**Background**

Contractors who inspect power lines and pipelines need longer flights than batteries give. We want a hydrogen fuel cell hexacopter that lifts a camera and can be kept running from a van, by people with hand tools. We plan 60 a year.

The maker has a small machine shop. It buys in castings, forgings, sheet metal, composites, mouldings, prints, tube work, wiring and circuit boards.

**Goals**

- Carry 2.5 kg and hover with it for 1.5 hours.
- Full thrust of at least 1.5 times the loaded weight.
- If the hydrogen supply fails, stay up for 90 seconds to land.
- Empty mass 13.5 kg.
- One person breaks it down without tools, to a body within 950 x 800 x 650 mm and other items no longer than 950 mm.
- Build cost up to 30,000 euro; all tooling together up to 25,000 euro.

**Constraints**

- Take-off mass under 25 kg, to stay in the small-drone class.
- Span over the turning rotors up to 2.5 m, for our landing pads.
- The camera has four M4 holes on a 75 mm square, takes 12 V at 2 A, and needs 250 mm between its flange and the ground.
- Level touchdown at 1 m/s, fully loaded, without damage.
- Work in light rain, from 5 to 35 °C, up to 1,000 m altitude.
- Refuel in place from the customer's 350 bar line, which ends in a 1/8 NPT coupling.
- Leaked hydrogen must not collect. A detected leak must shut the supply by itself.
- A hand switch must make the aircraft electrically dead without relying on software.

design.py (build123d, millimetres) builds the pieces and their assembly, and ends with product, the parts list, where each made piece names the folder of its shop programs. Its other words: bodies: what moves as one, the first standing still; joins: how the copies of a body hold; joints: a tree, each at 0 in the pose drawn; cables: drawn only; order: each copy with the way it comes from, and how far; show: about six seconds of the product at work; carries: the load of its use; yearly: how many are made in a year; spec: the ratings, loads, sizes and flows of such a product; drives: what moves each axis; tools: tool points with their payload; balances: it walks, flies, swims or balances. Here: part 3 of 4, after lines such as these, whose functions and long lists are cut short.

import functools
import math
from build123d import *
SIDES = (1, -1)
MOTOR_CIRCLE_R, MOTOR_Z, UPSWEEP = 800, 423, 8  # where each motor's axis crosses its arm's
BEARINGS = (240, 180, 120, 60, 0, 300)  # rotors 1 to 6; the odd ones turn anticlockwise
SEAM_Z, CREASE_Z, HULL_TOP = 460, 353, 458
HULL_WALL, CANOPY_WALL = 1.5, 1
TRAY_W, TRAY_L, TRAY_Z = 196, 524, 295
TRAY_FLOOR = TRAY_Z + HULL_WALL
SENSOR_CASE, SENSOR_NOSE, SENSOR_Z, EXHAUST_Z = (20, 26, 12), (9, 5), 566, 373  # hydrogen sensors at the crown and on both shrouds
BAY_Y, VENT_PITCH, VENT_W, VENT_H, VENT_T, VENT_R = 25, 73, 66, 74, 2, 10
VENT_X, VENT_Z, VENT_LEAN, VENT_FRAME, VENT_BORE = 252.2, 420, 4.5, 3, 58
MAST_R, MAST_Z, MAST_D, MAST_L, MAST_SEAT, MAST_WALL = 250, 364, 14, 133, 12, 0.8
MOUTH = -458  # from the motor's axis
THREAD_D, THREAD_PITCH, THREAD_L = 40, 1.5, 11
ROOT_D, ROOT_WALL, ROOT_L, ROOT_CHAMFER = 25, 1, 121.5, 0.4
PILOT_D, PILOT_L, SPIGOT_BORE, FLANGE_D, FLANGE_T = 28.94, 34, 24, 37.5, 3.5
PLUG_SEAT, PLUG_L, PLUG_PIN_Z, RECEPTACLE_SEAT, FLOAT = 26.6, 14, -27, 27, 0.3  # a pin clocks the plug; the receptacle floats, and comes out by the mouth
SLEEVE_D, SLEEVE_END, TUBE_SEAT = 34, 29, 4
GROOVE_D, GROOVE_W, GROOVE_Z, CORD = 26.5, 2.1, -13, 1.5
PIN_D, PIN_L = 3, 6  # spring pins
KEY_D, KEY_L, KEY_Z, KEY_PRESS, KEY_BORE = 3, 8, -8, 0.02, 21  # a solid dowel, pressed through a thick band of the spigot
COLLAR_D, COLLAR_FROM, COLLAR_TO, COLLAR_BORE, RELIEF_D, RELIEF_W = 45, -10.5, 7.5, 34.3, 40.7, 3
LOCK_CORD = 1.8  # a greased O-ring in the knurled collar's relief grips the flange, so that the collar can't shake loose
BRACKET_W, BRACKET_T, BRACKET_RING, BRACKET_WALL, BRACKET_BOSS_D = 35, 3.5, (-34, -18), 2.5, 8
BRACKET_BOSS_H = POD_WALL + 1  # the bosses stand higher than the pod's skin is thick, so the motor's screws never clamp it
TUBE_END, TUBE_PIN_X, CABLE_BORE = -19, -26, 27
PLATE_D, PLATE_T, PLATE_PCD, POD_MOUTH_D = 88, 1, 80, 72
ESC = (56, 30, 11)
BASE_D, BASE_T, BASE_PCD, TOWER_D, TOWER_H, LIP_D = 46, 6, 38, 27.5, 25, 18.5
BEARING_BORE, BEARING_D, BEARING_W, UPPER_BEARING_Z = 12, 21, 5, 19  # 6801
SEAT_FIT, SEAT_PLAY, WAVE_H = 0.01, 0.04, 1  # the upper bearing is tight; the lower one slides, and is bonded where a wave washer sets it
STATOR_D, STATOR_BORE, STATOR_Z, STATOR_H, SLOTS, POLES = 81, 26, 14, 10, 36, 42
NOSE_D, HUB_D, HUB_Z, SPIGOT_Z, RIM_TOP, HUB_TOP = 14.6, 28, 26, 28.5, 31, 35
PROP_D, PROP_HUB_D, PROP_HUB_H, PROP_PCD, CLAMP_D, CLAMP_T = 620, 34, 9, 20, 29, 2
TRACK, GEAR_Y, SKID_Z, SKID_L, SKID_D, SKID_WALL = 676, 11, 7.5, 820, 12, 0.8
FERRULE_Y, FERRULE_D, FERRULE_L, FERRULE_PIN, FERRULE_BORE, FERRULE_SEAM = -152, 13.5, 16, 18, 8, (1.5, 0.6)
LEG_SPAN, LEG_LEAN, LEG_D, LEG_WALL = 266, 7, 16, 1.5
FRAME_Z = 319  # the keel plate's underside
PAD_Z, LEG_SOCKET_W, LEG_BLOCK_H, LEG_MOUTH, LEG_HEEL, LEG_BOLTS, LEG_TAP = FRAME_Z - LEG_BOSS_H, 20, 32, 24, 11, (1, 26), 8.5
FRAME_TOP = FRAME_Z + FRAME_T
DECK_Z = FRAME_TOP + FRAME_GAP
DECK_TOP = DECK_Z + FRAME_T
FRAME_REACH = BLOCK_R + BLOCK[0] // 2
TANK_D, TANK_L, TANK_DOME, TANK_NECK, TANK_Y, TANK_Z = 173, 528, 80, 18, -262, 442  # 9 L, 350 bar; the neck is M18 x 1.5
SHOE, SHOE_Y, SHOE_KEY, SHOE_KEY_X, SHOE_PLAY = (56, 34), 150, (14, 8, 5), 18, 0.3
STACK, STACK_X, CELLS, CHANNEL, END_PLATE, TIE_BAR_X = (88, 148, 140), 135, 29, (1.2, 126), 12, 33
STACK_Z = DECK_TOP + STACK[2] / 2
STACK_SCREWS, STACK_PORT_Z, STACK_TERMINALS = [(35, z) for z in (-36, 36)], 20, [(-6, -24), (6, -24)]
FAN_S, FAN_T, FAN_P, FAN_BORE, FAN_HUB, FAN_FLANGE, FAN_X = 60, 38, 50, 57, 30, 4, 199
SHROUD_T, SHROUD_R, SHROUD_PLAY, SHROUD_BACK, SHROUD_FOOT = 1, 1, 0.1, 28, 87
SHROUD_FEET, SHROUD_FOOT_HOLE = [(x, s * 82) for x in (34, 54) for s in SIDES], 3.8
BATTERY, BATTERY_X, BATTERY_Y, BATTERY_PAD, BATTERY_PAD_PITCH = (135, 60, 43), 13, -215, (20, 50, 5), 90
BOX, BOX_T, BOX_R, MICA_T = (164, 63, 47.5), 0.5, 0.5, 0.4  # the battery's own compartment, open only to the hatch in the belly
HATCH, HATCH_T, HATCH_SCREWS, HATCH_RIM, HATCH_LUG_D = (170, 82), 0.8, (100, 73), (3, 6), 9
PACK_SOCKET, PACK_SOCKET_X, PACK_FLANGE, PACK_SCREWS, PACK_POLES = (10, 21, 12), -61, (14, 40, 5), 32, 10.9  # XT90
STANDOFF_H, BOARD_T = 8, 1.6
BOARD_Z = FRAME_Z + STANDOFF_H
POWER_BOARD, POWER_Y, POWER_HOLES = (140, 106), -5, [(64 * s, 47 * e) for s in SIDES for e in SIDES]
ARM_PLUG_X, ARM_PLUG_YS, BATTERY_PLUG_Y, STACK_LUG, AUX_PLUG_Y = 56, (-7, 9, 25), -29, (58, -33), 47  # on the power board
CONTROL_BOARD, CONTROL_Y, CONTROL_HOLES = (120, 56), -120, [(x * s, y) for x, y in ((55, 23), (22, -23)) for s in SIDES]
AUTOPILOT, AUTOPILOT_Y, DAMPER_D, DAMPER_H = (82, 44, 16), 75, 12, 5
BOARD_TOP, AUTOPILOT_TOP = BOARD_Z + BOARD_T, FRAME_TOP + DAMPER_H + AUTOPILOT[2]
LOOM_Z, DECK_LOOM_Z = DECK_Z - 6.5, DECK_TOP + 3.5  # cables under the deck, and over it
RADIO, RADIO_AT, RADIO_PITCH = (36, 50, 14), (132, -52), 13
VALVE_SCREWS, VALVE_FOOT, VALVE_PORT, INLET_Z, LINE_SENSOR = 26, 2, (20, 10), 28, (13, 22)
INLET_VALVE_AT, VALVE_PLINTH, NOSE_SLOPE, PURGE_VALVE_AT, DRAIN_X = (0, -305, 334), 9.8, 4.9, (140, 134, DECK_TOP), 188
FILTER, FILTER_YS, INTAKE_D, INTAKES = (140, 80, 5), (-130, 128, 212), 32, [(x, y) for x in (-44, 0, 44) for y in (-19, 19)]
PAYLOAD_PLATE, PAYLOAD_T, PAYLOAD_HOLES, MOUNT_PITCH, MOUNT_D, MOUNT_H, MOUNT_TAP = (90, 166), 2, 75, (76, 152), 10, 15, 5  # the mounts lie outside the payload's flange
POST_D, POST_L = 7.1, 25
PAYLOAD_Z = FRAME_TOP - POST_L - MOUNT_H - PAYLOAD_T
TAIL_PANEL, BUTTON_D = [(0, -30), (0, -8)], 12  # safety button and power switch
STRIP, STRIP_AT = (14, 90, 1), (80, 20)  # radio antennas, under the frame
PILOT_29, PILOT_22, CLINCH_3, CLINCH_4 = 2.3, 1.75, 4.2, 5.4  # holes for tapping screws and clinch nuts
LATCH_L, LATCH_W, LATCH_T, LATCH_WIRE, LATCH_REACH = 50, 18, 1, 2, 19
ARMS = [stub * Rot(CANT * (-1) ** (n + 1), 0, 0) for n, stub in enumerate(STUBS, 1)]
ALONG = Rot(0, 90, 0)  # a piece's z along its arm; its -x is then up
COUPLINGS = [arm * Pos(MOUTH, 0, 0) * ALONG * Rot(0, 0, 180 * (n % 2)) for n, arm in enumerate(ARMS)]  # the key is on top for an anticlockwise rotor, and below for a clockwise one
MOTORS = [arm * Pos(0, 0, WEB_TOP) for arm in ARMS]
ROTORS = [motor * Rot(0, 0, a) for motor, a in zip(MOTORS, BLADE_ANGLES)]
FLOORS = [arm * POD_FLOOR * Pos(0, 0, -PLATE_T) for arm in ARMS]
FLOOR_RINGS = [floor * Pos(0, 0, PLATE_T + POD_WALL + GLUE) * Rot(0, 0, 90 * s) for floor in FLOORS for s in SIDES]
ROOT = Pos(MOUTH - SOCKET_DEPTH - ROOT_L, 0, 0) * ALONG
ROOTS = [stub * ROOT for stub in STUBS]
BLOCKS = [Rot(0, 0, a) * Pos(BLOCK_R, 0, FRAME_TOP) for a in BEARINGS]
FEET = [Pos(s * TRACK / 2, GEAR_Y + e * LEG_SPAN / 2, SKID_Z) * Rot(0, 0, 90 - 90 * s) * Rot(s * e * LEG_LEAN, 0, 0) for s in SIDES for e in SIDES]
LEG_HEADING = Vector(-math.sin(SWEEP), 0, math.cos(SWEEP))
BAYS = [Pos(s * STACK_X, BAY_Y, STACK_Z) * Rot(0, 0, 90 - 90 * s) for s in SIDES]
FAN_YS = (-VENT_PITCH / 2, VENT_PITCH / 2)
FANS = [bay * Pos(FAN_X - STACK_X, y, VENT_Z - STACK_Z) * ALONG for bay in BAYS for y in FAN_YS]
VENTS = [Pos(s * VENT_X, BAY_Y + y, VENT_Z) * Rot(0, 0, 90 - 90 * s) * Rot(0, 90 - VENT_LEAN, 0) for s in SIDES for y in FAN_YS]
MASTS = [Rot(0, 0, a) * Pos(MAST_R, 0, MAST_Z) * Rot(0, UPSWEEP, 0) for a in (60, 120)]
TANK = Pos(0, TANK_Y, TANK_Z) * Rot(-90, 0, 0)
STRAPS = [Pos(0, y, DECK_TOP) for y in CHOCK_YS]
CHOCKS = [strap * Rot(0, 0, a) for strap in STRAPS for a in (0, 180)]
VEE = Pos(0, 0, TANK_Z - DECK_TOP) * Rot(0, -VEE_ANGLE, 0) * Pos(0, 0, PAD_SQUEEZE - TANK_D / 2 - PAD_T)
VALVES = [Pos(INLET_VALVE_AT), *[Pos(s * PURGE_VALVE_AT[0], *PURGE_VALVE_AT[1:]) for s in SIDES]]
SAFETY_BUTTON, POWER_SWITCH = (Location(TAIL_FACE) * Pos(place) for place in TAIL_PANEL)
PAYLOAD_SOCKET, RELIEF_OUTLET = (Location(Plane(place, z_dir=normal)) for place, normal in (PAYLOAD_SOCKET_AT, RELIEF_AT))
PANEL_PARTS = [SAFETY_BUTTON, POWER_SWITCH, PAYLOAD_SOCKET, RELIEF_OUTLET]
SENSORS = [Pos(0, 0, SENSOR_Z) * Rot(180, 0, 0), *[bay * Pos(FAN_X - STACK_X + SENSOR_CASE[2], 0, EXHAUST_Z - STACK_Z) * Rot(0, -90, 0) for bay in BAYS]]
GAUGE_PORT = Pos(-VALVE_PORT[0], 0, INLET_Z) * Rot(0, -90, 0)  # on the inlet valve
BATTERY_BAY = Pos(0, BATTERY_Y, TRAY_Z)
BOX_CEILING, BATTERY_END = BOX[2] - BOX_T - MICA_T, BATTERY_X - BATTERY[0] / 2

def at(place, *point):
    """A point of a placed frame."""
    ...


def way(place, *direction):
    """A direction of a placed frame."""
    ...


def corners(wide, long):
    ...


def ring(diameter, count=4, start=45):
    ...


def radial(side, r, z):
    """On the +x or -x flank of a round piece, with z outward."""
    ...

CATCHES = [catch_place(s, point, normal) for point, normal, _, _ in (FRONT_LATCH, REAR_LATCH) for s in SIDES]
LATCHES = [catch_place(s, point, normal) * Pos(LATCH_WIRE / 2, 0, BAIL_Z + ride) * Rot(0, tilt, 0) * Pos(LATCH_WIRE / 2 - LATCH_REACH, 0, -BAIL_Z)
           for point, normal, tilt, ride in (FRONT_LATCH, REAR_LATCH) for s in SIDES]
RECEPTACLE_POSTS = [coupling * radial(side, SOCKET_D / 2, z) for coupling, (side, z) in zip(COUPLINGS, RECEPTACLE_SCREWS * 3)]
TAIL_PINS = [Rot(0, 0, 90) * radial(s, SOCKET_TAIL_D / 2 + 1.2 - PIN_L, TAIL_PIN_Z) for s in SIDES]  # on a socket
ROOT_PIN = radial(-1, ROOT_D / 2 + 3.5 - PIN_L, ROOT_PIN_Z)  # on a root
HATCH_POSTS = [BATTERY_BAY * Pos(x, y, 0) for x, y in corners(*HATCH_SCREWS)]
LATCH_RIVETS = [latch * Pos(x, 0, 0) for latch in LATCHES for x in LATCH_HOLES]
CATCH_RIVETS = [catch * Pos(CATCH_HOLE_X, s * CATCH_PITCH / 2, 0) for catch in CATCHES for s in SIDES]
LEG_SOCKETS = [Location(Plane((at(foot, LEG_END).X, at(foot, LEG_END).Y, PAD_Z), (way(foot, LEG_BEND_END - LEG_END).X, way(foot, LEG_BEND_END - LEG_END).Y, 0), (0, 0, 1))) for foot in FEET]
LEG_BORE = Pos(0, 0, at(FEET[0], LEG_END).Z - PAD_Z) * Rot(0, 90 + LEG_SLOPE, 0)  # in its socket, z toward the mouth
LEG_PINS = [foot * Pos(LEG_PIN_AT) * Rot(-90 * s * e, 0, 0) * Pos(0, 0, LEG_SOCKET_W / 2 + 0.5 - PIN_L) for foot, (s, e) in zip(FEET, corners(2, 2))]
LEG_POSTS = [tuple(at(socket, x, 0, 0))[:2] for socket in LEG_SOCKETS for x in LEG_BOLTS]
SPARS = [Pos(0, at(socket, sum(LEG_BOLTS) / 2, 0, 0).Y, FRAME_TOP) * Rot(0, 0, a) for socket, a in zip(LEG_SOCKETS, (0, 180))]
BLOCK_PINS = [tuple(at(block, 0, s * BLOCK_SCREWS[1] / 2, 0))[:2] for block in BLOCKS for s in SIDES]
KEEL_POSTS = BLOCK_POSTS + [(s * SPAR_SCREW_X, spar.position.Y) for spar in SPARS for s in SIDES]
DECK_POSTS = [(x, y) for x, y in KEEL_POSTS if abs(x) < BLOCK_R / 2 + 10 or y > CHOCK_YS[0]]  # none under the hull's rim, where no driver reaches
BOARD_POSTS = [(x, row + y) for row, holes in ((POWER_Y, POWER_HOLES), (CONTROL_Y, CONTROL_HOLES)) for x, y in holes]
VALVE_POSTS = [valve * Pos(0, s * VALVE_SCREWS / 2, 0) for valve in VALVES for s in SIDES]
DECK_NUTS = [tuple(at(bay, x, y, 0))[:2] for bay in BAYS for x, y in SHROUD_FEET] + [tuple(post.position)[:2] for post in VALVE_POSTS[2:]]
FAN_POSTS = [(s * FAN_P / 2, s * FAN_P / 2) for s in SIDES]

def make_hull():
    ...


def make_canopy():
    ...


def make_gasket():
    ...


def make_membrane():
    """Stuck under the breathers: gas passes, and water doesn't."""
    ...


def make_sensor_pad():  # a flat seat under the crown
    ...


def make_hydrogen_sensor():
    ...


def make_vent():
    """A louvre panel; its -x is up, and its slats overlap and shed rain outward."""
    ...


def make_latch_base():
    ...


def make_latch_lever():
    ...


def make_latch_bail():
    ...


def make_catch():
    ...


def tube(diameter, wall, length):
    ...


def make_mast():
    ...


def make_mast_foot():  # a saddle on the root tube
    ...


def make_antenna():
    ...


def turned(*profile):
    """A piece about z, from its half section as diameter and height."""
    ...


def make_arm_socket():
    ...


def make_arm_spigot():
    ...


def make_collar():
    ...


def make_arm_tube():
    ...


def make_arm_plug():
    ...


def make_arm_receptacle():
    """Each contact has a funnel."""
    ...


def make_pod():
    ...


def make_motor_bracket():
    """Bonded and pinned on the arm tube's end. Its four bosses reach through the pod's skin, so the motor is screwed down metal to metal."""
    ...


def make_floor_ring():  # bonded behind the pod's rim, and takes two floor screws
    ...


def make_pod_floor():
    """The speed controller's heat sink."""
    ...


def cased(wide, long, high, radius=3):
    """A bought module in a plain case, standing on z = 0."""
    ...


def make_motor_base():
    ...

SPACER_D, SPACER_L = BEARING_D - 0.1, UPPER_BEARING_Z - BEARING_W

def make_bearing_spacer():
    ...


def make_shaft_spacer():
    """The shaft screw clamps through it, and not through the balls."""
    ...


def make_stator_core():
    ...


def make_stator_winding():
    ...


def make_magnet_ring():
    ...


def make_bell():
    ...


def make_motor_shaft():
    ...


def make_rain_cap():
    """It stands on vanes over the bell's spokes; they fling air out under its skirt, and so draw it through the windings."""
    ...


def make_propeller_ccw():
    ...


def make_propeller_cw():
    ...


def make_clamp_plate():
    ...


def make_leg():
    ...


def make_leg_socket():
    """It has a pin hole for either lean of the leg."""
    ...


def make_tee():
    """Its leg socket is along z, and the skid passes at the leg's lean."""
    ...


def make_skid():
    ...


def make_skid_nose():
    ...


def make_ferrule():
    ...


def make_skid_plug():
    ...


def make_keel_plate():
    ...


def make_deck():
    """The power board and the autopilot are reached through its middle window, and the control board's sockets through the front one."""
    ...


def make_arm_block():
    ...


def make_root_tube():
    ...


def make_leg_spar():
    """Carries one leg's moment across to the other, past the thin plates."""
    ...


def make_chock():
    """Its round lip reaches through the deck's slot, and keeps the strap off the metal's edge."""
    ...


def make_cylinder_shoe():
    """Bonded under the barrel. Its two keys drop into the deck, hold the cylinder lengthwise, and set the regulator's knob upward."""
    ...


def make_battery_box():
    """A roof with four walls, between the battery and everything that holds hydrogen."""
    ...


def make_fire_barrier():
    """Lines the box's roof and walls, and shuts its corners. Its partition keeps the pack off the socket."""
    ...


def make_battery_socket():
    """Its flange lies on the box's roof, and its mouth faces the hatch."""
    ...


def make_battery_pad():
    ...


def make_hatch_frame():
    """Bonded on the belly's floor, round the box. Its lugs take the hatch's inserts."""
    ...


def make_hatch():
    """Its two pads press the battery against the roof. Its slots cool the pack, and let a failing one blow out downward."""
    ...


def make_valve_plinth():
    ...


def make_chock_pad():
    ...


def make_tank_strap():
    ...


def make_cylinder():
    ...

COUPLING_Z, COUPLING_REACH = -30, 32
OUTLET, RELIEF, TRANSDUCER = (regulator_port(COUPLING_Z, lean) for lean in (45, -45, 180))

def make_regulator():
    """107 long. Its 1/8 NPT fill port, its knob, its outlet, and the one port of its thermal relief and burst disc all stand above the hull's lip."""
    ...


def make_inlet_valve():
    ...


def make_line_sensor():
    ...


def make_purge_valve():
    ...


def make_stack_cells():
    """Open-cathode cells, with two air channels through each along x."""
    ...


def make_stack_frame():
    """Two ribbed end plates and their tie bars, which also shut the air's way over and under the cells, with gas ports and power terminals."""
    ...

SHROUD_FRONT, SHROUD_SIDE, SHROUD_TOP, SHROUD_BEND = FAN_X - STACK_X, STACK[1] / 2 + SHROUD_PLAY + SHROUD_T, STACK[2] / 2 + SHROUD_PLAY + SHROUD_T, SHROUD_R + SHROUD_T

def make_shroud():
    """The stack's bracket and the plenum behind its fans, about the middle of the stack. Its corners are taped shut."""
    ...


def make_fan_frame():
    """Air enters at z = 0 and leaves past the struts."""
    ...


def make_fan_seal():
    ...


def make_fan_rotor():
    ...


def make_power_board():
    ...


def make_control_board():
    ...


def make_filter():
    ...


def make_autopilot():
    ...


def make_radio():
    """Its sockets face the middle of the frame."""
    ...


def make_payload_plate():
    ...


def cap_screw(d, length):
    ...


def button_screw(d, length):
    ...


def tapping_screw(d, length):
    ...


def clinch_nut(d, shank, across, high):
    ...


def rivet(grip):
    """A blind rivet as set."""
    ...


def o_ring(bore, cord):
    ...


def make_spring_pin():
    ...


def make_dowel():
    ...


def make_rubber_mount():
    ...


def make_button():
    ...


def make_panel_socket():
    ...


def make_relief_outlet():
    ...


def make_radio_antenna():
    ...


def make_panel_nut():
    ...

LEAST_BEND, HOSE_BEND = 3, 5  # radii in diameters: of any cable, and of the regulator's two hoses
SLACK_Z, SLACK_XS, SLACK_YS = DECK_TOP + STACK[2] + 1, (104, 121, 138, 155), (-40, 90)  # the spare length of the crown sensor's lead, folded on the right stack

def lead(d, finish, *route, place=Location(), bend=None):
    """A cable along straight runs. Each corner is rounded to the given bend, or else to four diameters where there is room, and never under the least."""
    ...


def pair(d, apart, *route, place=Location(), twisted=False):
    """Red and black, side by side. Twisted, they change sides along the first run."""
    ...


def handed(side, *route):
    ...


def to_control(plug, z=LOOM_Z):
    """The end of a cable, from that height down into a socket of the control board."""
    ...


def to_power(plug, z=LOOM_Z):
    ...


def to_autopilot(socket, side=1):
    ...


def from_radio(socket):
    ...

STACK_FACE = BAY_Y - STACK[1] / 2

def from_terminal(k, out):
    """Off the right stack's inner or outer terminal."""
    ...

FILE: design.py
def side_cables(side):
    """The harness of one half of the body. It crosses each leg spar by a window."""
    plug_z = BOARD_TOP + 2.6
    front, beam, rear = (ROOTS[BEARINGS.index(a)] for a in (300, 0, 60))
    fore, mid, aft = (POWER_Y + y for y in ARM_PLUG_YS)
    cables = []
    # Red goes to the plus pin of its XT30: the forward one on the right, and the rear one on the left.
    for root, (dx, dy), anticlockwise, run in ((front, (-2, -2), side < 0, [(92, -100, 333), (92, fore, plug_z), (ARM_PLUG_X, fore, plug_z)]),
                                               (beam, (0, -2.5), side > 0, [(110, mid, plug_z), (ARM_PLUG_X, mid, plug_z)]),
                                               (rear, (2, -2), side < 0, [(92, 116, 333), (92, aft, plug_z), (ARM_PLUG_X, aft, plug_z)])):
        cables += pair(3, (dx, side * dy, 0), *handed(side, at(root, 0, 0, ROOT_L), at(root, 0, 0, -14), *run), twisted=anticlockwise)
    for root, socket, run in ((front, "front arm", [(80, -100, LOOM_Z), (78, -70, LOOM_Z), (62, AUTOPILOT_Y - 12, LOOM_Z + 3)]), (beam, "side arm", [(100, 6, LOOM_Z), (70, AUTOPILOT_Y, LOOM_Z + 3)]),
                              (rear, "rear arm", [(80, 116, LOOM_Z), (76, AUTOPILOT_Y + 12, LOOM_Z)])):
        cables.append(lead(2, "white plastic", *handed(side, at(root, -6, 0, ROOT_L), at(root, -6, 0, -14), *run, *to_autopilot(socket))))
    x, y = STACK_LUG[0], POWER_Y + STACK_LUG[1]
    cables.append(lead(4.4, "black rubber" if side > 0 else "red rubber", *handed(side, *from_terminal(0, 24), (x + 4, y - 22, BOARD_TOP + 14), (x, y, BOARD_TOP + 8))))
    fan_x, fan_z = FAN_X + FAN_T / 2, VENT_Z - FAN_S / 2
    for k, y in enumerate(FAN_YS):
        run = [(fan_x, BAY_Y + y, fan_z), (fan_x, BAY_Y + y, fan_z - 14 - 3 * k), (212, -62, fan_z - 17 - 3 * k), (182, -98 - 3 * k, DECK_LOOM_Z), (100, -108 - 3 * k, DECK_LOOM_Z)]
        cables.append(lead(2.2, "yellow plastic", *handed(side, *run, *to_control(f"fan {k + 1}", DECK_LOOM_Z))))
    probe = STACK_X + 15, STACK_Z + 16
    cables.append(lead(1.6, "white plastic", *handed(side, (probe[0], STACK_FACE, probe[1]), (probe[0], STACK_FACE - 16, probe[1]), (158, -98, 366), (90, -102, DECK_LOOM_Z + 3), *to_control("stack", DECK_LOOM_Z + 3))))
    x = FAN_X + SENSOR_CASE[2] / 2
    cables.append(lead(2, "white plastic", *handed(side, (x, BAY_Y - SENSOR_CASE[1] / 2, EXHAUST_Z), (x, -64, EXHAUST_Z), (172, -96, 368), (90, -99, DECK_LOOM_Z + 6), *to_control("stack", DECK_LOOM_Z + 6))))
    x, y, z = PURGE_VALVE_AT
    cables += pair(1.1, (0.4 * side, -0.4, 0), *handed(side, (x - 8.5, y, z + 30), (116, y - 6, z + 30), (84, 108, DECK_LOOM_Z), (84, -94, DECK_LOOM_Z), *to_control("purge", DECK_LOOM_Z)))
    port_z, hose_z = STACK_Z + STACK_PORT_Z, z + VALVE_PORT[1]
    cables.append(lead(4, "blue plastic", *handed(side, (STACK_X, BAY_Y + STACK[1] / 2 + 10, port_z), (STACK_X, y + 4, port_z), (x - 42, y, port_z - 40), (x - 42, y, hose_z), (x - VALVE_PORT[0], y, hose_z))))
    cables.append(lead(4, "blue plastic", *handed(side, (x + VALVE_PORT[0], y, hose_z), (DRAIN_X, y, hose_z), (DRAIN_X, y, PAD_Z - 5))))
    x, y, z = INLET_VALVE_AT
    cables.append(lead(6, "blue plastic", *handed(side, (VALVE_PORT[0], y, z + VALVE_PORT[1]), (56, y, z + VALVE_PORT[1]), (104, -200, 378), (124, -150, 388), (STACK_X, -104, port_z - 10), (STACK_X, -84, port_z), (STACK_X, STACK_FACE - 10, port_z))))
    mast = MASTS[0]
    cables.append(lead(2.4, "black plastic", *handed(side, at(mast, 0, 0, MAST_L), at(mast, 0, 0, 14), at(mast, 0, 0, -1.9), at(mast, -24, 0, -1.9), (44, 194, LOOM_Z), (16, 150, LOOM_Z), (16, 102, LOOM_Z), *to_autopilot("antenna"))))
    cables.append(lead(2, "grey plastic", *handed(side, *from_radio(-1), (84, -40, LOOM_Z - 4), (56, 36, LOOM_Z), *to_autopilot("radio"))))
    feed = (STRIP_AT[0], STRIP_AT[1] - STRIP[1] / 2 + 5, TRAY_FLOOR + STRIP[2])
    cables.append(lead(1.4, "black plastic", *handed(side, *from_radio(1), (84, -32, TRAY_Z + 16), feed)))
    return cables


def battery_cables():
    """The pack's leads end in its plug. From the socket, the poles go on to the power board and the thermistor to the control board."""
    end, mouth, back = BATTERY_END, BOX[2] - PACK_SOCKET[2], BOX[2] + PACK_FLANGE[2]
    x, y, z = at(BATTERY_BAY, PACK_SOCKET_X, 0, back)
    cables = [lead(2, "white plastic", (x + 4, y, z), (x + 4, y, z + 9), (-36, y - 16, z + 1), (10, y - 10, z), (16, -178, LOOM_Z + 2), *to_control("battery", LOOM_Z + 2))]
    for s, colour in zip(SIDES, ("red rubber", "black rubber")):
        pole = s * PACK_POLES / 2
        cables += [lead(5, colour, (end, s * 16, 28), (end - 23.5, s * 28, 54), (end - 23.5, s * 28, 3), (PACK_SOCKET_X + 3, s * 3, 3), (PACK_SOCKET_X, pole, mouth), place=BATTERY_BAY, bend=LEAST_BEND),
                   lead(5, colour, (x, y + pole, z), (x, y + pole, z + 32), (-8 - pole, y + 2 + pole, LOOM_Z + 1.5), (-pole, -178, LOOM_Z + 1.5), (-pole, -154, LOOM_Z - 3), (-pole, -96, LOOM_Z - 3),
                        (-pole, -72, BOARD_TOP + 5), (-pole, POWER_Y + BATTERY_PLUG_Y, BOARD_TOP + 5))]
    return cables


def centre_cables():
    x, y, z = INLET_VALVE_AT
    outlet, relief, transducer = ([at(TANK * port, 0, 0, COUPLING_REACH + out) for out in (0, reach)] for port, reach in ((OUTLET, 32), (RELIEF, 32), (TRANSDUCER, 16)))
    slack = [(lane, end, SLACK_Z) for k, lane in enumerate(SLACK_XS) for end in SLACK_YS[::(-1) ** k]]
    line = [at(VALVES[0] * GAUGE_PORT, 0, 0, LINE_SENSOR[1] + out) for out in (0, 12)]
    sensor, payload = at(SENSORS[0], 0, SENSOR_CASE[1] / 2, 6), [at(PAYLOAD_SOCKET, 0, 0, -16), at(PAYLOAD_SOCKET, 0, 0, -26)]
    link = [*from_terminal(1, 36), (58, -70, LOOM_Z)]
    return [
        lead(4.4, "blue rubber", *link, *handed(-1, *link[::-1])),
        lead(6, "blue plastic", *outlet, (60, -212, 472), (52, y, z + INLET_Z), (VALVE_PORT[0], y, z + INLET_Z), bend=HOSE_BEND),
        lead(6, "stainless steel", *relief, (-60, -212, 472), at(RELIEF_OUTLET, 0, 0, -60), at(RELIEF_OUTLET, 0, 0, -18), bend=HOSE_BEND),
        *pair(1.1, (0.6, 0, 0), (0, y + 8.5, z + 34), (0, -280, z + 34), (-24, -250, 358), (-48, -196, 349), (-40, -176, LOOM_Z), *to_control("inlet")),
        lead(2, "white plastic", *transducer, (56, -262, 356), (48, -196, 349), (36, -176, LOOM_Z), *to_control("pressure")),
        lead(2, "white plastic", *line, (-62, -276, 362), (0, -262, 352), (44, -196, 347), (32, -176, LOOM_Z), *to_control("pressure")),
        lead(2, "white plastic", sensor, (0, -30, sensor.Z), (56, -66, 530), (SLACK_XS[0], -62, SLACK_Z), *slack, (SLACK_XS[-1], -70, SLACK_Z), (104, -120, 420), (112, -128, 376), (70, -131, DECK_LOOM_Z + 3), *to_control("leak", DECK_LOOM_Z + 3)),
        lead(3, "red plastic", *to_power("control")[::-1], (-44, -75, LOOM_Z), (-44, -116, LOOM_Z), *to_control("supply")),
        *[lead(2.4, "red plastic", *to_power(f"pilot {n}", DECK_Z - 1)[::-1], *to_autopilot("supply", -side)) for n, side in enumerate(SIDES, 1)],
        lead(2, "grey plastic", *to_autopilot("serial", -1)[::-1], (-16, 24, DECK_Z - 1), (-14, -78, LOOM_Z + 1), *to_control("serial", LOOM_Z + 1)),
        *[lead(2.2, "grey plastic", at(part, 1.2 * s, 0, -23), at(part, 1.2 * s, 0, -34), *[(lane - 1.15 * s, y, LOOM_Z - dip) for y, dip in ((260, 4), (190, 0), (100, 0), (56, 0))], *to_power(f"{plug} {n}"))
          for part, plug, lane in ((SAFETY_BUTTON, "stop", 2.3), (POWER_SWITCH, "power switch", -2.3)) for n, s in enumerate(SIDES, 1)],
        *pair(1.4, (0, 0.8, 0), *payload, (100, 42, LOOM_Z - 4), (70, 42, LOOM_Z), *to_power("payload")),
        lead(2, "grey plastic", *payload, (104, 16, LOOM_Z + 3), (60, -20, LOOM_Z + 4), (-60, -20, LOOM_Z + 4), (-84, -48, LOOM_Z - 8), *handed(-1, *from_radio(0)[::-1])),
    ]


if __name__ == "__main__":
    socket, spigot, collar, arm_tube, pod, floor = make_arm_socket(), make_arm_spigot(), make_collar(), make_arm_tube(), make_pod(), make_pod_floor()
    plug, receptacle, esc, floor_ring = make_arm_plug(), make_arm_receptacle(), cased(*ESC), make_floor_ring()
    key, pin, arm_seal, collar_lock = make_dowel(), make_spring_pin(), o_ring(GROOVE_D, CORD), o_ring(FLANGE_D, LOCK_CORD)
    base, spacer, core, winding, magnets = make_motor_base(), make_bearing_spacer(), make_stator_core(), make_stator_winding(), make_magnet_ring()
    bell, shaft, cap, clamp, ccw, cw = make_bell(), make_motor_shaft(), make_rain_cap(), make_clamp_plate(), make_propeller_ccw(), make_propeller_cw()
    shaft_spacer, inner_ring, outer_ring, washer = make_shaft_spacer(), tube(14.9, 1.45, BEARING_W), tube(BEARING_D, 2.8, BEARING_W), tube(15, 4.85, 1)
    leg, leg_socket, tee, skid, skid_nose, ferrule, skid_plug = make_leg(), make_leg_socket(), make_tee(), make_skid(), make_skid_nose(), make_ferrule(), make_skid_plug()
    vent, mast, antenna, latch_base, lever, bail, catch = make_vent(), make_mast(), make_antenna(), make_latch_base(), make_latch_lever(), make_latch_bail(), make_catch()
    block, root, spar, mast_foot, bracket = make_arm_block(), make_root_tube(), make_leg_spar(), make_mast_foot(), make_motor_bracket()
    wave_washer, mount_post = tube(SPACER_D - 0.1, 1.5, WAVE_H), tube(POST_D, (POST_D - 4) / 2, POST_L)
    sensor, battery_pad, insert = make_hydrogen_sensor(), make_battery_pad(), turned((3, 0), (4, 0), (4, -4), (3, -4))
    chock, pad, strap, cells, stack_frame, shroud = make_chock(), make_chock_pad(), make_tank_strap(), make_stack_cells(), make_stack_frame(), make_shroud()
    fan_frame, fan_rotor, purge_valve, radio, mount = make_fan_frame(), make_fan_rotor(), make_purge_valve(), make_radio(), make_rubber_mount()
    fan_seal, air_filter, button, panel_nut, radio_antenna = make_fan_seal(), make_filter(), make_button(), make_panel_nut(), make_radio_antenna()
    damper, standoff, nut_3, nut_4 = cased(DAMPER_D, DAMPER_D, DAMPER_H), tube(CLINCH_3, 0.6, STANDOFF_H), clinch_nut(3, CLINCH_3, 6.3, 1.5), clinch_nut(4, CLINCH_4, 7.9, 2)
    m3x6, m4x6, m4x8, m5x10 = (button_screw(*size) for size in ((3, 6), (4, 6), (4, 8), (5, 10)))
    m3x20, m4x12, m4x45 = cap_screw(3, 20), cap_screw(4, 12), cap_screw(4, 45)
    small_tapper, tapper, latch_rivet, catch_rivet = tapping_screw(2.2, 9.5), tapping_screw(2.9, 9.5), rivet(LATCH_T + HULL_WALL + 0.4), rivet(LATCH_T + CANOPY_WALL + 0.2)
    OVER, SKIDS = Rot(180, 0, 0), [Pos(s * TRACK / 2, 0, SKID_Z) for s in SIDES]

    AFT, FORE, STACKS = Rot(-90, 0, 0), Rot(90, 0, 0), [Pos(bay.position) for bay in BAYS]

    assembly = Compound(children=[
        make_hull(),  # Hull-1
        make_canopy(),  # Canopy-1
        make_membrane(),  # Breather membrane-1
        make_sensor_pad(),  # Sensor pad-1
        Pos(0, 0, HULL_TOP) * make_gasket(),  # Gasket-1
        *[p * vent for p in VENTS],  # Vent panel
        *[p * latch_base for p in LATCHES],  # Latch base
        *[p * lever for p in LATCHES],  # Latch lever
        *[p * bail for p in LATCHES],  # Latch bail
        *[p * catch for p in CATCHES],  # Catch plate
        *[p * Pos(0, 0, LATCH_T) * latch_rivet for p in LATCH_RIVETS],  # Latch rivet
        *[p * Pos(0, 0, LATCH_T) * catch_rivet for p in CATCH_RIVETS],  # Catch rivet
        *[p * mast_foot for p in MASTS],  # Mast foot
        *[p * mast for p in MASTS],  # Mast
        *[Pos(at(p, 0, 0, MAST_L)) * Rot(0, 0, a) * Rot(0, UPSWEEP, 0) * Rot(0, 0, -a) * antenna for p, a in zip(MASTS, (60, 120))],  # Antenna
        SAFETY_BUTTON * button,  # Safety button-1
        POWER_SWITCH * button,  # Power switch-1
        PAYLOAD_SOCKET * make_panel_socket(),  # Payload socket-1
        RELIEF_OUTLET * make_relief_outlet(),  # Relief outlet-1
        *[p * Pos(0, 0, -HULL_WALL) * panel_nut for p in PANEL_PARTS],  # Panel nut

        *[p * socket for p in COUPLINGS],  # Arm socket
        *[p * Pos(0, 0, -PILOT_L) * receptacle for p in COUPLINGS],  # Arm receptacle
        *[p * spigot for p in COUPLINGS],  # Arm spigot
        *[p * Pos(0, 0, -PILOT_L) * plug for p in COUPLINGS],  # Arm plug
        *[p * radial(-1, KEY_BORE / 2 - 0.2, KEY_Z) * key for p in COUPLINGS],  # Key pin
        *[p * Pos(PILOT_D / 2 - 0.2 - PIN_L, 0, PLUG_PIN_Z) * ALONG * pin for p in COUPLINGS],  # Plug pin
        *[p * m3x6 for p in RECEPTACLE_POSTS],  # Receptacle screw
        *[p * Pos(0, 0, GROOVE_Z) * arm_seal for p in COUPLINGS],  # Arm seal
        *[p * Pos(0, 0, FLANGE_T - RELIEF_W / 2) * collar_lock for p in COUPLINGS],  # Collar lock
        *[p * collar for p in COUPLINGS],  # Collar
        *[p * Pos(MOUTH + TUBE_SEAT, 0, 0) * ALONG * arm_tube for p in ARMS],  # Arm tube
        *[p * bracket for p in ARMS],  # Motor bracket
        *[p * Pos(TUBE_PIN_X, 0, -BRACKET_W / 2 - 0.5) * pin for p in ARMS],  # Bracket pin
        *[p * pod for p in (ARMS[0], ARMS[5])],  # Red pod
        *[p * pod for p in ARMS[1:5]],  # Black pod
        *[p * floor for p in FLOORS],  # Pod floor
        *[p * floor_ring for p in FLOOR_RINGS],  # Floor ring
        *[p * Pos(0, 0, PLATE_T) * esc for p in FLOORS],  # Speed controller
        *[p * Pos(x, y, 0) * OVER * small_tapper for p in FLOORS for x, y in ring(PLATE_PCD)],  # Floor screw

        *[p * base for p in MOTORS],  # Motor base
        *[p * Pos(x, y, -BRACKET_BOSS_H - BRACKET_T) * OVER * m4x12 for p in MOTORS for x, y in ring(BASE_PCD)],  # Motor screw
        *[p * Pos(0, 0, z) * outer_ring for p in MOTORS for z in (0, UPPER_BEARING_Z)],  # Bearing outer ring
        *[p * Pos(0, 0, z) * inner_ring for p in MOTORS for z in (0, UPPER_BEARING_Z)],  # Bearing inner ring
        *[p * Pos(0, 0, BEARING_W) * wave_washer for p in MOTORS],  # Wave washer
        *[p * Pos(0, 0, BEARING_W + WAVE_H) * spacer for p in MOTORS],  # Bearing spacer
        *[p * Pos(0, 0, BEARING_W) * shaft_spacer for p in ROTORS],  # Shaft spacer
        *[p * Pos(0, 0, STATOR_Z) * core for p in MOTORS],  # Stator core
        *[p * Pos(0, 0, STATOR_Z) * winding for p in MOTORS],  # Stator winding
        *[p * magnets for p in ROTORS],  # Magnet ring
        *[p * bell for p in ROTORS],  # Bell
        *[p * shaft for p in ROTORS],  # Motor shaft
        *[p * OVER * washer for p in ROTORS],  # Shaft washer
        *[p * Pos(0, 0, -1) * OVER * m5x10 for p in ROTORS],  # Shaft screw
        *[p * cap for p in ROTORS],  # Rain cap
        *[p * Pos(0, 0, HUB_TOP) * ccw for p in ROTORS[0::2]],  # Propeller CCW
        *[p * Pos(0, 0, HUB_TOP) * cw for p in ROTORS[1::2]],  # Propeller CW
        *[p * Pos(0, 0, HUB_TOP + PROP_HUB_H) * clamp for p in ROTORS],  # Clamp plate
        *[p * Pos(x, y, HUB_TOP + PROP_HUB_H + CLAMP_T) * m3x20 for p in ROTORS for x, y in ring(PROP_PCD)],  # Propeller screw

        *[p * leg for p in FEET],  # Leg
        *[p * LEG_BORE * leg_socket for p in LEG_SOCKETS],  # Leg socket
        *[p * pin for p in LEG_PINS],  # Leg pin
        *[Pos(p.position) * Rot(0, 0, 90 - 90 * e) * Rot(LEG_LEAN, 0, 0) * tee for p, e in zip(FEET, SIDES * 2)],  # Tee
        *[p * Pos(0, FERRULE_Y + FERRULE_L / 2, 0) * AFT * skid for p in SKIDS],  # Skid
        *[p * Pos(0, FERRULE_Y - FERRULE_L / 2, 0) * FORE * skid_nose for p in SKIDS],  # Skid nose
        *[p * Pos(0, FERRULE_Y, 0) * AFT * ferrule for p in SKIDS],  # Ferrule
        *[p * Pos(0, GEAR_Y + e * SKID_L / 2, 0) * Rot(-90 * e, 0, 0) * skid_plug for p in SKIDS for e in SIDES],  # Skid plug
        *[p * spar for p in SPARS],  # Leg spar
        *[Pos(x, y, DECK_TOP) * m4x45 for x, y in LEG_POSTS],  # Leg bolt

        Pos(0, 0, FRAME_Z) * make_keel_plate(),  # Keel plate-1
        *[Pos(x, y, FRAME_Z) * standoff for x, y in BOARD_POSTS],  # Standoff
        *[p * block for p in BLOCKS],  # Arm block
        *[Pos(x, y, FRAME_Z) * pin for x, y in BLOCK_PINS],  # Block pin
        *[Pos(x, y, FRAME_Z) * OVER * m3x6 for x, y in KEEL_POSTS],  # Keel screw
        *[p * ROOT * root for p in ARMS],  # Root tube
        *[p * ROOT_PIN * pin for p in ROOTS],  # Root pin
        *[p * place * pin for p in COUPLINGS for place in TAIL_PINS],  # Socket pin
        Pos(0, 0, DECK_Z) * make_deck(),  # Deck-1
        *[Pos(x, y, DECK_TOP) * m3x6 for x, y in DECK_POSTS],  # Deck screw
        *[Pos(x, y, DECK_Z) * OVER * nut_3 for x, y in DECK_NUTS],  # Deck nut
        *[p * chock for p in CHOCKS],  # Chock
        *[p * VEE * pad for p in CHOCKS],  # Chock pad
        *[p * strap for p in STRAPS],  # Cylinder strap
        TANK * make_cylinder(),  # Hydrogen cylinder-1
        TANK * make_regulator(),  # Regulator-1
        Pos(0, SHOE_Y, DECK_TOP) * make_cylinder_shoe(),  # Cylinder shoe-1
        VALVES[0] * make_inlet_valve(),  # Inlet valve-1
        VALVES[0] * GAUGE_PORT * make_line_sensor(),  # Line sensor-1
        *[p * purge_valve for p in VALVES[1:]],  # Purge valve
        VALVES[0] * make_valve_plinth(),  # Valve plinth-1
        *[p * Pos(0, 0, VALVE_FOOT) * tapper for p in VALVE_POSTS[:2]],  # Plinth screw
        *[p * Pos(0, 0, VALVE_FOOT) * m3x6 for p in VALVE_POSTS[2:]],  # Valve screw
        *[p * cells for p in STACKS],  # Stack cells
        *[p * stack_frame for p in STACKS],  # Stack frame
        *[p * shroud for p in BAYS],  # Shroud
        *[p * Pos(x, e * SHROUD_SIDE, z) * Rot(-90 * e, 0, 0) * m4x8 for p in BAYS for e in SIDES for x, z in STACK_SCREWS],  # Stack screw
        *[p * Pos(x, y, SHROUD_T - STACK[2] / 2) * m3x6 for p in BAYS for x, y in SHROUD_FEET],  # Shroud screw
        *[p * fan_frame for p in FANS],  # Fan frame
        *[p * fan_rotor for p in FANS],  # Fan rotor
        *[p * Pos(0, 0, FAN_T) * fan_seal for p in FANS],  # Fan seal
        *[p * Pos(x, y, -SHROUD_T) * OVER * nut_4 for p in FANS for x, y in FAN_POSTS],  # Fan nut
        *[p * Pos(x, y, FAN_T) * m4x45 for p in FANS for x, y in FAN_POSTS],  # Fan screw
        *[Pos(0, y, TRAY_Z - FILTER[2]) * air_filter for y in FILTER_YS],  # Air filter
        *[p * sensor for p in SENSORS],  # Hydrogen sensor

        BATTERY_BAY * Pos(0, 0, HULL_WALL) * make_hatch_frame(),  # Hatch frame-1
        *[p * Pos(0, 0, HULL_WALL) * OVER * insert for p in HATCH_POSTS],  # Hatch insert
        BATTERY_BAY * make_battery_box(),  # Battery box-1
        BATTERY_BAY * make_fire_barrier(),  # Fire barrier-1
        *[BATTERY_BAY * Pos(BATTERY_X + s * BATTERY_PAD_PITCH / 2, 0, 0) * battery_pad for s in SIDES],  # Battery pad
        BATTERY_BAY * Pos(PACK_SOCKET_X, 0, BOX[2]) * make_battery_socket(),  # Battery socket-1
        *[BATTERY_BAY * Pos(PACK_SOCKET_X, s * PACK_SCREWS / 2, BOX_CEILING) * OVER * m3x6 for s in SIDES],  # Socket screw
        BATTERY_BAY * Pos(BATTERY_X, 0, BOX_CEILING - BATTERY[2]) * cased(*BATTERY, 2),  # Battery-1
        BATTERY_BAY * Pos(0, 0, -HATCH_T) * make_hatch(),  # Battery hatch-1
        *[p * Pos(0, 0, -HATCH_T) * OVER * m3x6 for p in HATCH_POSTS],  # Hatch screw
        Pos(0, POWER_Y, BOARD_Z) * make_power_board(),  # Power board-1
        Pos(0, CONTROL_Y, BOARD_Z) * make_control_board(),  # Control board-1
        *[Pos(x, y, BOARD_TOP) * m3x6 for x, y in BOARD_POSTS],  # Board screw
        *[Pos(x, AUTOPILOT_Y + y, FRAME_TOP) * damper for x, y in corners(AUTOPILOT[0] - 16, AUTOPILOT[1] - 16)],  # Damper
        Pos(0, AUTOPILOT_Y, FRAME_TOP + DAMPER_H) * make_autopilot(),  # Autopilot-1
        Pos(RADIO_AT[0], RADIO_AT[1], FRAME_TOP) * radio,  # Data radio-1
        Pos(-RADIO_AT[0], RADIO_AT[1], FRAME_TOP) * Rot(0, 0, 180) * radio,  # Video radio-1
        *[Pos(s * STRIP_AT[0], STRIP_AT[1], TRAY_FLOOR) * radio_antenna for s in SIDES],  # Radio antenna
        *[Pos(x, y, PAYLOAD_Z + PAYLOAD_T) * mount for x, y in corners(*MOUNT_PITCH)],  # Rubber mount
        *[Pos(x, y, FRAME_TOP) * OVER * mount_post for x, y in corners(*MOUNT_PITCH)],  # Mount post
        Pos(0, 0, PAYLOAD_Z) * make_payload_plate(),  # Payload plate-1
        *[Pos(x, y, PAYLOAD_Z) * OVER * m4x6 for x, y in corners(*MOUNT_PITCH)],  # Payload screw
    ])


# ================================================================ product
def made(name, material, finish, **more):
    return {name: {"folder": name.lower().replace(" ", "_"), "material": material, "finish": finish, **more}}


def bought(name, what, material=None, finish=None, grams=None, **more):
    given = {"bought": what, "material": material, "finish": finish, "grams": grams, **more}
    return {name: {key: value for key, value in given.items() if value is not None}}


def thread(male, d, pitch, start, end):
    return {"male": male, "d": d, "pitch": pitch, "from": list(start), "to": list(end)}


def named(name, *numbers):
    return [f"{name}-{n}" for n in numbers]


def each(name, count, group=1):
    """The copies of a piece that belong to the group-th of several like units."""
    return named(name, *range(count * (group - 1) + 1, count * group + 1))


def put(copies, direction=None, travel=60, **more):
    step = {"put": [copies] if isinstance(copies, str) else copies, **more}
    return step | {"from": [round(v, 5) for v in direction], "travel": travel} if direction else step


def moves(place, *steps):
    """A path given in a placed frame."""
    return [[round(v, 4) for v in way(place, *step)] for step in steps]


def group(name, *steps):
    return {"group": name, "steps": list(steps)}


ALUMINIUM, HARD_ALUMINIUM, SHEET, GLOSS, ANODISED = "aluminium 6061-T6", "aluminium 7075-T6", "aluminium 5052-H32", "#121212 paint", "black anodised"
ABOVE, BELOW = (0, 0, 1), (0, 0, -1)
PODS = ["Red pod-1", *each("Black pod", 4), "Red pod-2"]
PROPELLERS = [f"Propeller {hand}-{n}" for n in (1, 2, 3) for hand in ("CCW", "CW")]
SIX, FOUR, TWO = range(1, 7), range(1, 5), (1, 2)
MOTOR = "frameless outrunner motor 8110, 36 slots, 42 poles, 130 KV, 60 V 25 A"
STACK_UNIT = "air-cooled PEM fuel cell stack, 29 cells, 19.5 V 69 A 1350 W, with thermistor and M4 inserts"
FAN_UNIT = "axial fan with brushless motor, 60 x 60 x 38, ribbed frame, 48 V 22 W, speed regulated from 36 to 60 V, 105 m3/h, 820 Pa, PWM"
LATCH_UNIT = "toggle latch 50 x 18, wire bail, blackened steel, 300 N"
ARM_CONNECTOR = "round connector, 2 x 30 A power and 2 signal contacts"
SPRING_PIN = ("slotted spring pin 3 x 6, heavy, stainless", "stainless steel", "stainless steel", 0.2)
PANEL_THREAD = [thread(True, BUTTON_D, 0.75, (0, 0, 0), (0, 0, -10))]
THRUST, PAYLOAD_KG = 53, 2.5


def arm_steps(n):
    arm, floor = ARMS[n - 1], FLOORS[n - 1]
    out, back, up, down, under = way(arm, 1, 0, 0), way(arm, -1, 0, 0), way(arm, 0, 0, 1), way(arm, 0, 0, -1), way(floor, 0, 0, -1)
    key_side = way(COUPLINGS[n - 1], -1, 0, 0)
    lower, upper = ([f"Bearing outer ring-{k}", f"Bearing inner ring-{k}"] for k in (2 * n - 1, 2 * n))
    return [
        group(f"rotor {n}", put(f"Bell-{n}"), put(f"Motor shaft-{n}", up), put(f"Magnet ring-{n}", down), put(f"Rain cap-{n}", up)),
        group(f"motor {n}", put(f"Motor base-{n}"), put(upper, down), put(f"Bearing spacer-{n}", down), put([f"Stator core-{n}", f"Stator winding-{n}"], up),
              put(f"@rotor {n}", up), put([f"Shaft spacer-{n}", f"Wave washer-{n}"], down), put(lower, down), put(f"Shaft washer-{n}", down), put(f"Shaft screw-{n}", down)),
        group(f"pod {n}", put(PODS[n - 1]), put(f"Motor bracket-{n}", path=moves(arm, (0, 0, -3), (8, 0, 0), (0, 0, -90))), put(f"@motor {n}", up), put(each("Motor screw", 4, n), down, 100)),
        group(f"floor {n}", put(f"Pod floor-{n}"), put(f"Speed controller-{n}", -under)),
        group(f"collar {n}", put(f"Collar-{n}"), put(f"Collar lock-{n}", back)),
        group(f"arm {n}", put(f"Arm spigot-{n}"), put(f"Key pin-{n}", key_side), put(f"Arm seal-{n}", back), put(f"Arm plug-{n}", back), put(f"Plug pin-{n}", -key_side),
              put(f"@collar {n}", out), put(f"Arm tube-{n}", out), put(f"@pod {n}", out, 170), put(f"Bracket pin-{n}", down),
              *[put(f"Floor ring-{k}", path=moves(FLOOR_RINGS[k - 1], (0, 0, 1), (-30, 0, 0), (0, 0, -60))) for k in (2 * n - 1, 2 * n)],
              put(f"@floor {n}", under), put(each("Floor screw", 4, n), under)),
        put(f"@arm {n}", out, 80),
    ]


def root_steps(n):
    out, coupling, screw_way = way(ROOTS[n - 1], 0, 0, 1), COUPLINGS[n - 1], way(RECEPTACLE_POSTS[n - 1], 0, 0, 1)
    pins = [put(copy, way(coupling * place, 0, 0, 1), 20) for copy, place in zip(each("Socket pin", 2, n), TAIL_PINS)]
    return [group(f"root {n}", put(f"Arm socket-{n}"), put(f"Root tube-{n}", -out), *pins), put(f"@root {n}", out, 200), put(f"Root pin-{n}", way(ROOTS[n - 1], -1, 0, 0), 20),
            put(f"Arm receptacle-{n}", out, 80), put(f"Receptacle screw-{n}", screw_way, 20)]


def propeller_steps(n):
    up = way(ARMS[n - 1], 0, 0, 1)
    return [put(PROPELLERS[n - 1], up), put(f"Clamp plate-{n}", up), put(each("Propeller screw", 4, n), up)]


def latch_steps(n):
    path = moves(LATCHES[n - 1], (4, 0, 0), (0, 0, 40))
    return [put([f"Latch base-{n}", f"Latch lever-{n}", f"Latch bail-{n}"], path=path), put(each("Latch rivet", 2, n), way(LATCHES[n - 1], 0, 0, 1), 30)]


def gear_steps(n):
    steps = [put(f"Skid-{n}")]
    for k, e in zip((2 * n - 1, 2 * n), SIDES):
        steps += [put(f"Tee-{k}", (0, e, 0), 320), put(f"Leg-{k}", way(FEET[k - 1], 0, 0, 1)), put(f"Leg socket-{k}", way(FEET[k - 1], LEG_HEADING)),
                  put(f"Leg pin-{k}", way(LEG_PINS[k - 1], 0, 0, 1), 20)]
    steps += [put(f"Ferrule-{n}", (0, -1, 0)), put(f"Skid nose-{n}", (0, -1, 0)), put(f"Skid plug-{2 * n - 1}", (0, 1, 0)), put(f"Skid plug-{2 * n}", (0, -1, 0))]
    return [group(f"gear {n}", *steps), put(f"@gear {n}", BELOW)]


def tilted_in(name, height):
    """A frame plate is wider than the hull's rim, and goes in one side first."""
    return put(name, path=[[-18, 0, 30], [-36, 0, 20], [0, 0, 220]], turn={"at": [FRAME_REACH, 0, height], "axis": [0, 1, 0], "angle": 25})


def mast_foot_step(n):
    root = ROOTS[BEARINGS.index(60 * n)]
    return put(f"Mast foot-{n}", path=[*moves(root, (0, 0, -20), (-30, 0, 0), (0, 0, -70)), [0, 0, 140]])


def bay_steps(n):
    bay = BAYS[n - 1]
    out, screws = way(bay, 1, 0, 0), each("Stack screw", 4, n)
    steps = [put(f"Shroud-{n}"), put(each("Fan nut", 4, n), -out), put([f"Stack cells-{n}", f"Stack frame-{n}"], -out, 100), put(screws[:2], way(bay, 0, 1, 0)), put(screws[2:], way(bay, 0, -1, 0))]
    for k in (2 * n - 1, 2 * n):
        steps += [put([f"Fan frame-{k}", f"Fan rotor-{k}"], out), put(each("Fan screw", 2, k), out), put(f"Fan seal-{k}", out)]
    steps += [put(f"Hydrogen sensor-{n + 1}", out)]
    return [group(f"bay {n}", *steps), put(f"@bay {n}", path=[[0, 0, 2], [round(-10 * out.X), 0, 0], [0, 0, 160]]), put(each("Shroud screw", 4, n), ABOVE, 160)]


# Rails. The two stacks in series (58 cells: 58 V at most unloaded, 39 V at their rated 69 A) reach the power board on 10 AWG leads and M5 lugs, and the 10S battery
# (33 to 41.2 V, 135 A peak) on an XT90. Each source has a switch and an ideal diode, and the stacks have a shunt. In flight the battery floats at the bus's voltage.
# A hover at 18.4 kg takes 2.42 kW with the auxiliaries: 59 A at 41 V, or 63 A at 1000 m, all from the stacks. At their rating the battery adds 38 A, 4.2 kW in all.
# Full thrust takes 6 x 23 A at 38 V: 75 A from the stacks and 66 A from the battery. The control board reads the shunt; it has the autopilot cut back after 10 s over
# the rating, and opens the stacks' switch at 90 A. The battery alone hovers for over 2 minutes.
# The speed controllers freewheel, and feed nothing back. Above 54 V a chopper loads the bus with 16 ohms, at 58 V the stacks' switch opens by itself, and a suppressor takes spikes.
# Each arm has a 30 A fuse, an XT30 socket, a 16 AWG pair through the arm connector to its 40 A speed controller, three phase leads, and a signal pair from the autopilot.
# The autopilot has two 5 V 2 A feeds on fuses and converters of their own, which either source keeps up; it feeds both GNSS antennas and both radios.
# The payload socket has its own fuse and converter, 12 V 2 A. The control board has a 5 A fuse, and 1 A for each fan (22 W). It makes 12 V for the inlet valve and
# two purge valves (2 W each), and reads the thermistors of both stacks and the battery, the pressure in the cylinder and behind the inlet valve, and three hydrogen sensors.
# Fans and valves have JST XH plugs, and the sensors JST PH, so that no sensor fits a socket with 12 V or the bus on it.
# The power switch and the safety button lie in series in the supply of both source switches. Each has two poles side by side, on leads and plugs of their own, and a
# capacitor bridges 0.4 s, so no single contact or bounce cuts the power. Either opens both sources without any program: the arms go dead, and the inlet valve shuts.
# A 1 A charger tops the battery up from the bus, only from 5 to 45 C, and a circuit of its own stops it at 41.2 V. On the ground the pack comes out by its hatch to be charged.
# Cables are sleeved where they pass a metal edge, and the crown sensor's lead is long enough to lay the canopy aside.
# Hydrogen: cylinder, regulator (0.7 bar), inlet valve, both stacks, their purge valves, and out under the belly. A braided hose leads the regulator's thermal relief and
# While the fans run, all the hull's air passes the sensor in one shroud or the other; at rest, leaks rise past the crown's sensor to the breathers. Any of them, or a fall
# of the line's pressure, shuts the inlet valve.
# Air: three filters under the belly, the stacks, their shrouds, and 60 m3/h at 275 Pa through each fan, its duct and its louvres. The cells stand 26 K over the air outside
# in a loaded hover (1.9 kW of heat), and 32 K at their rating.
product = {
    "name": "Hydrogen fuel cell hexacopter",
    "yearly": 60,
    "pieces": {
        **made("Hull", "PA6", GLOSS), **made("Canopy", "PC", GLOSS), **made("Sensor pad", "PA12", "black plastic"),
        **made("Vent panel", "PA12", "white plastic"), **made("Mast foot", "PA12", "grey plastic"),
        **made("Mast", ALUMINIUM, ANODISED), **made("Arm socket", ALUMINIUM, ANODISED, threads=[thread(True, THREAD_D, THREAD_PITCH, (0, 0, 0), (0, 0, -THREAD_L))]),
        **made("Arm spigot", ALUMINIUM, ANODISED), **made("Arm tube", ALUMINIUM, GLOSS),
        **made("Collar", ALUMINIUM, ANODISED, threads=[thread(False, THREAD_D, THREAD_PITCH, (0, 0, COLLAR_FROM), (0, 0, FLANGE_T - RELIEF_W))]),
        **made("Red pod", "PA6", "#d8101a paint", folder="pod"), **made("Black pod", "PA6", GLOSS, folder="pod"), **made("Pod floor", ALUMINIUM, ANODISED),
        **made("Floor ring", "PA12", "black plastic"), **made("Motor bracket", ALUMINIUM, "aluminium"),
        **made("Motor base", ALUMINIUM, ANODISED), **made("Bearing spacer", ALUMINIUM, "aluminium"), **made("Shaft spacer", ALUMINIUM, "aluminium"), **made("Bell", ALUMINIUM, ANODISED),
        **made("Motor shaft", HARD_ALUMINIUM, ANODISED), **made("Rain cap", "PA12", GLOSS), **made("Clamp plate", ALUMINIUM, ANODISED),
        **made("Leg", HARD_ALUMINIUM, GLOSS), **made("Leg socket", HARD_ALUMINIUM, ANODISED), **made("Tee", "PA12", "black plastic"), **made("Skid", HARD_ALUMINIUM, GLOSS),
        **made("Skid nose", HARD_ALUMINIUM, GLOSS), **made("Ferrule", HARD_ALUMINIUM, "aluminium"),
        **made("Keel plate", ALUMINIUM, "dark grey anodised"), **made("Deck", ALUMINIUM, "dark grey anodised"), **made("Arm block", ALUMINIUM, "aluminium"), **made("Root tube", ALUMINIUM, "aluminium"),
        **made("Leg spar", HARD_ALUMINIUM, "aluminium"), **made("Cylinder shoe", "PA12", "grey plastic"), **made("Valve plinth", "PA12", "grey plastic"),
        **made("Chock", "PA12", "grey plastic"), **made("Chock pad", "rubber EPDM", "black rubber"), **made("Shroud", SHEET, "aluminium"),
        **made("Air filter", "foam", "black foam"), **made("Fan seal", "foam", "black foam"), **made("Payload plate", ALUMINIUM, ANODISED),
        **made("Battery box", SHEET, "aluminium"), **made("Battery hatch", SHEET, ANODISED), **made("Hatch frame", "PA12", "grey plastic"), **made("Battery pad", "foam", "black foam"),
        **made("Power board", "FR4", "green"), **made("Control board", "FR4", "green"),

        **bought("Latch base", LATCH_UNIT, "steel", "blackened steel", 3.6), **bought("Latch lever", LATCH_UNIT, "steel", "blackened steel", 4.9),
        **bought("Latch bail", LATCH_UNIT, "steel", "blackened steel", 1.8), **bought("Catch plate", "catch plate for toggle latch 50, 18 wide, 400 N", "steel", "blackened steel", 2),
        **bought("Antenna", "GNSS antenna with compass, 5 V, for a 14 mm mast", "ASA", GLOSS, 33),
        **bought("Safety button", "panel push button 12 mm, latching, two poles normally closed, flush, 60 V 2 A", "stainless steel 304", "blackened steel", 5.8, threads=[thread(True, BUTTON_D, 0.75, (0, 0, 0), (0, 0, -12))]),
        **bought("Power switch", "panel push switch 12 mm, latching, two poles, flush, 60 V 2 A", "stainless steel 304", "blackened steel", 5.8, threads=[thread(True, BUTTON_D, 0.75, (0, 0, 0), (0, 0, -12))]),
        **bought("Payload socket", "round panel socket, 12 mm, 8 poles, 2 A, sealed", "nickel brass", "blackened steel", 9, threads=PANEL_THREAD),
        **bought("Relief outlet", "bulkhead vent fitting 12 mm for a braided hose, with blow-off cap", "stainless steel 316", "blackened steel", 13, threads=PANEL_THREAD),
        **bought("Radio antenna", "self-adhesive strip antenna 14 x 90, 900 MHz and 2.4 GHz, with coaxial lead", "FR4", "black plastic", 2),
        **bought("Panel nut", "panel nut M12 x 0.75", "nickel brass", "nickel", 1.1, threads=[thread(False, BUTTON_D, 0.75, (0, 0, 0), (0, 0, -3))]),
        **bought("Arm receptacle", ARM_CONNECTOR + ", socket", "PA6", "yellow plastic", 14), **bought("Arm plug", ARM_CONNECTOR + ", plug", "PA6", "yellow plastic", 10),
        **bought("Speed controller", "brushless speed controller, 14S 40 A, freewheeling, without regenerative braking, potted", "aluminium", "blue anodised", 36),
        **bought("Stator core", MOTOR, "electrical steel", "steel", 85), **bought("Stator winding", MOTOR, "copper", "copper", 45),
        **bought("Magnet ring", "magnet ring for outrunner motor 8110, 42 poles, in a steel yoke", "steel", "blackened steel", 62),
        **bought("Bearing outer ring", "BEARING 6801"), **bought("Bearing inner ring", "BEARING 6801"),
        **bought("Propeller CCW", "carbon propeller 24.4 x 9, anticlockwise", "carbon fibre", "#1c1c1c plastic", 66),
        **bought("Propeller CW", "carbon propeller 24.4 x 9, clockwise", "carbon fibre", "#1c1c1c plastic", 66),
        **bought("Gasket", "self-adhesive closed-cell EPDM foam strip 5 x 3, soft, 35 kPa at 25 %, cut to length", "foam", "black foam", 4),
        **bought("Breather membrane", "self-adhesive vent membrane 24 x 86, water-repellent acrylic on a nylon fleece, watertight to 0.1 bar", "nylon", "black fabric", 0.4),
        **bought("Skid plug", "tube end plug for tube 12 x 0.8", "PA6", "black plastic", 1),
        **bought("Hydrogen cylinder", "hydrogen cylinder, carbon wound, 9 L, 350 bar, M18 x 1.5, full", "carbon fibre", "#3a3d42 plastic", 2870, threads=[thread(False, 18, 1.5, (0, 0, 0), (0, 0, TANK_NECK))]),
        **bought("Regulator", "hydrogen regulator 350 to 0.7 bar, with hand valve, gauge, thermal relief 110 C, burst disc, pressure transducer and quick couplings", "aluminium", "aluminium", 305, threads=[thread(True, 18, 1.5, (0, 0, 0), (0, 0, 16))]),
        **bought("Cylinder strap", "hook-and-loop webbing strap 25 x 700", "fabric", "#c0281e fabric", 16),
        **bought("Inlet valve", "hydrogen solenoid valve, normally closed, 12 V 2 W, one inlet and two outlets for 6 mm tube, M5 gauge port", "stainless steel", "stainless steel", 57,
                 threads=[thread(False, 5, 0.8, at(GAUGE_PORT, 0, 0, 0), at(GAUGE_PORT, 0, 0, -6))]),
        **bought("Line sensor", "hydrogen pressure transducer, 0 to 2 bar, M5, 5 V", "stainless steel 316", "stainless steel", 12, threads=[thread(True, 5, 0.8, (0, 0, 0), (0, 0, -4))]),
        **bought("Purge valve", "hydrogen solenoid valve, normally closed, 12 V 2 W, for 4 mm tube", "stainless steel", "stainless steel", 45),
        **bought("Stack cells", STACK_UNIT, "graphite", "#55585c plastic", 1010),
        **bought("Stack frame", STACK_UNIT, "PPS-GF40", "#c9a45a plastic", 300, threads=[thread(False, 4, 0.7, (s * x, e * STACK[1] / 2, z), (s * x, e * (STACK[1] / 2 - 9), z)) for x, z in STACK_SCREWS for s in SIDES for e in SIDES]),
        **bought("Fan frame", FAN_UNIT, "PBT", "black plastic", 65), **bought("Fan rotor", FAN_UNIT, "PBT", "dark grey plastic", 35),
        **bought("Hydrogen sensor", "hydrogen leak sensor module, 5 V", "ABS", "blue plastic", 10),
        **bought("Battery", "lithium polymer battery 10S 3 Ah 37 V 45 C, with protection, balancer, and its poles and thermistor on an XT90 (2+2) plug", "lithium polymer", "#2b5fa8 plastic", 720),
        **bought("Battery socket", "XT90 (2+2) panel socket, 90 A and 2 signal contacts, with two M3 nuts", "PA6", "yellow plastic", 12,
                 threads=[thread(False, 3, 0.5, (0, s * PACK_SCREWS / 2, 0), (0, s * PACK_SCREWS / 2, PACK_FLANGE[2])) for s in SIDES]),
        **bought("Fire barrier", "mica sheet 0.4, cut to six panels and joined with mica tape, 163 x 62 x 47", "mica", "#b9b2a0 plastic", 28),
        **bought("Autopilot", "flight controller with inertial sensors and barometer, two supply inputs, 5 V 2.5 W", "ABS", "#e07820 plastic", 45),

        **bought("Damper", "self-adhesive gel damper 12 x 12 x 5", "silicone", "blue rubber", 1),
        **bought("Data radio", "data radio 902-928 MHz, 5 V 1 W", "aluminium", "aluminium", 40), **bought("Video radio", "1080p video radio, 5 V 2 W", "aluminium", "aluminium", 45),
        **bought("Rubber mount", "rubber buffer mount 10 x 15 M4, stud and tapped hole, 40 Shore A, 12 N/mm", "rubber", "black rubber", 3.5,
                 threads=[thread(False, 4, 0.7, (0, 0, 0), (0, 0, MOUNT_TAP)), thread(True, 4, 0.7, (0, 0, MOUNT_H), (0, 0, MOUNT_H + 10))]),
        **bought("Wave washer", "wave spring washer for a 21 mm bearing, 2 free and 1 fitted, 30 N", "spring steel", "blackened steel", 0.2),
        **bought("Shaft washer", "large or penny washer ISO7093 M5, 15 x 1, zinc steel", "zinc steel", "zinc steel", 1.2),
        **bought("Key pin", "ISO2338 3x8"), **bought("Plug pin", *SPRING_PIN), **bought("Bracket pin", *SPRING_PIN), **bought("Block pin", *SPRING_PIN),
        **bought("Root pin", *SPRING_PIN), **bought("Socket pin", *SPRING_PIN), **bought("Leg pin", *SPRING_PIN),
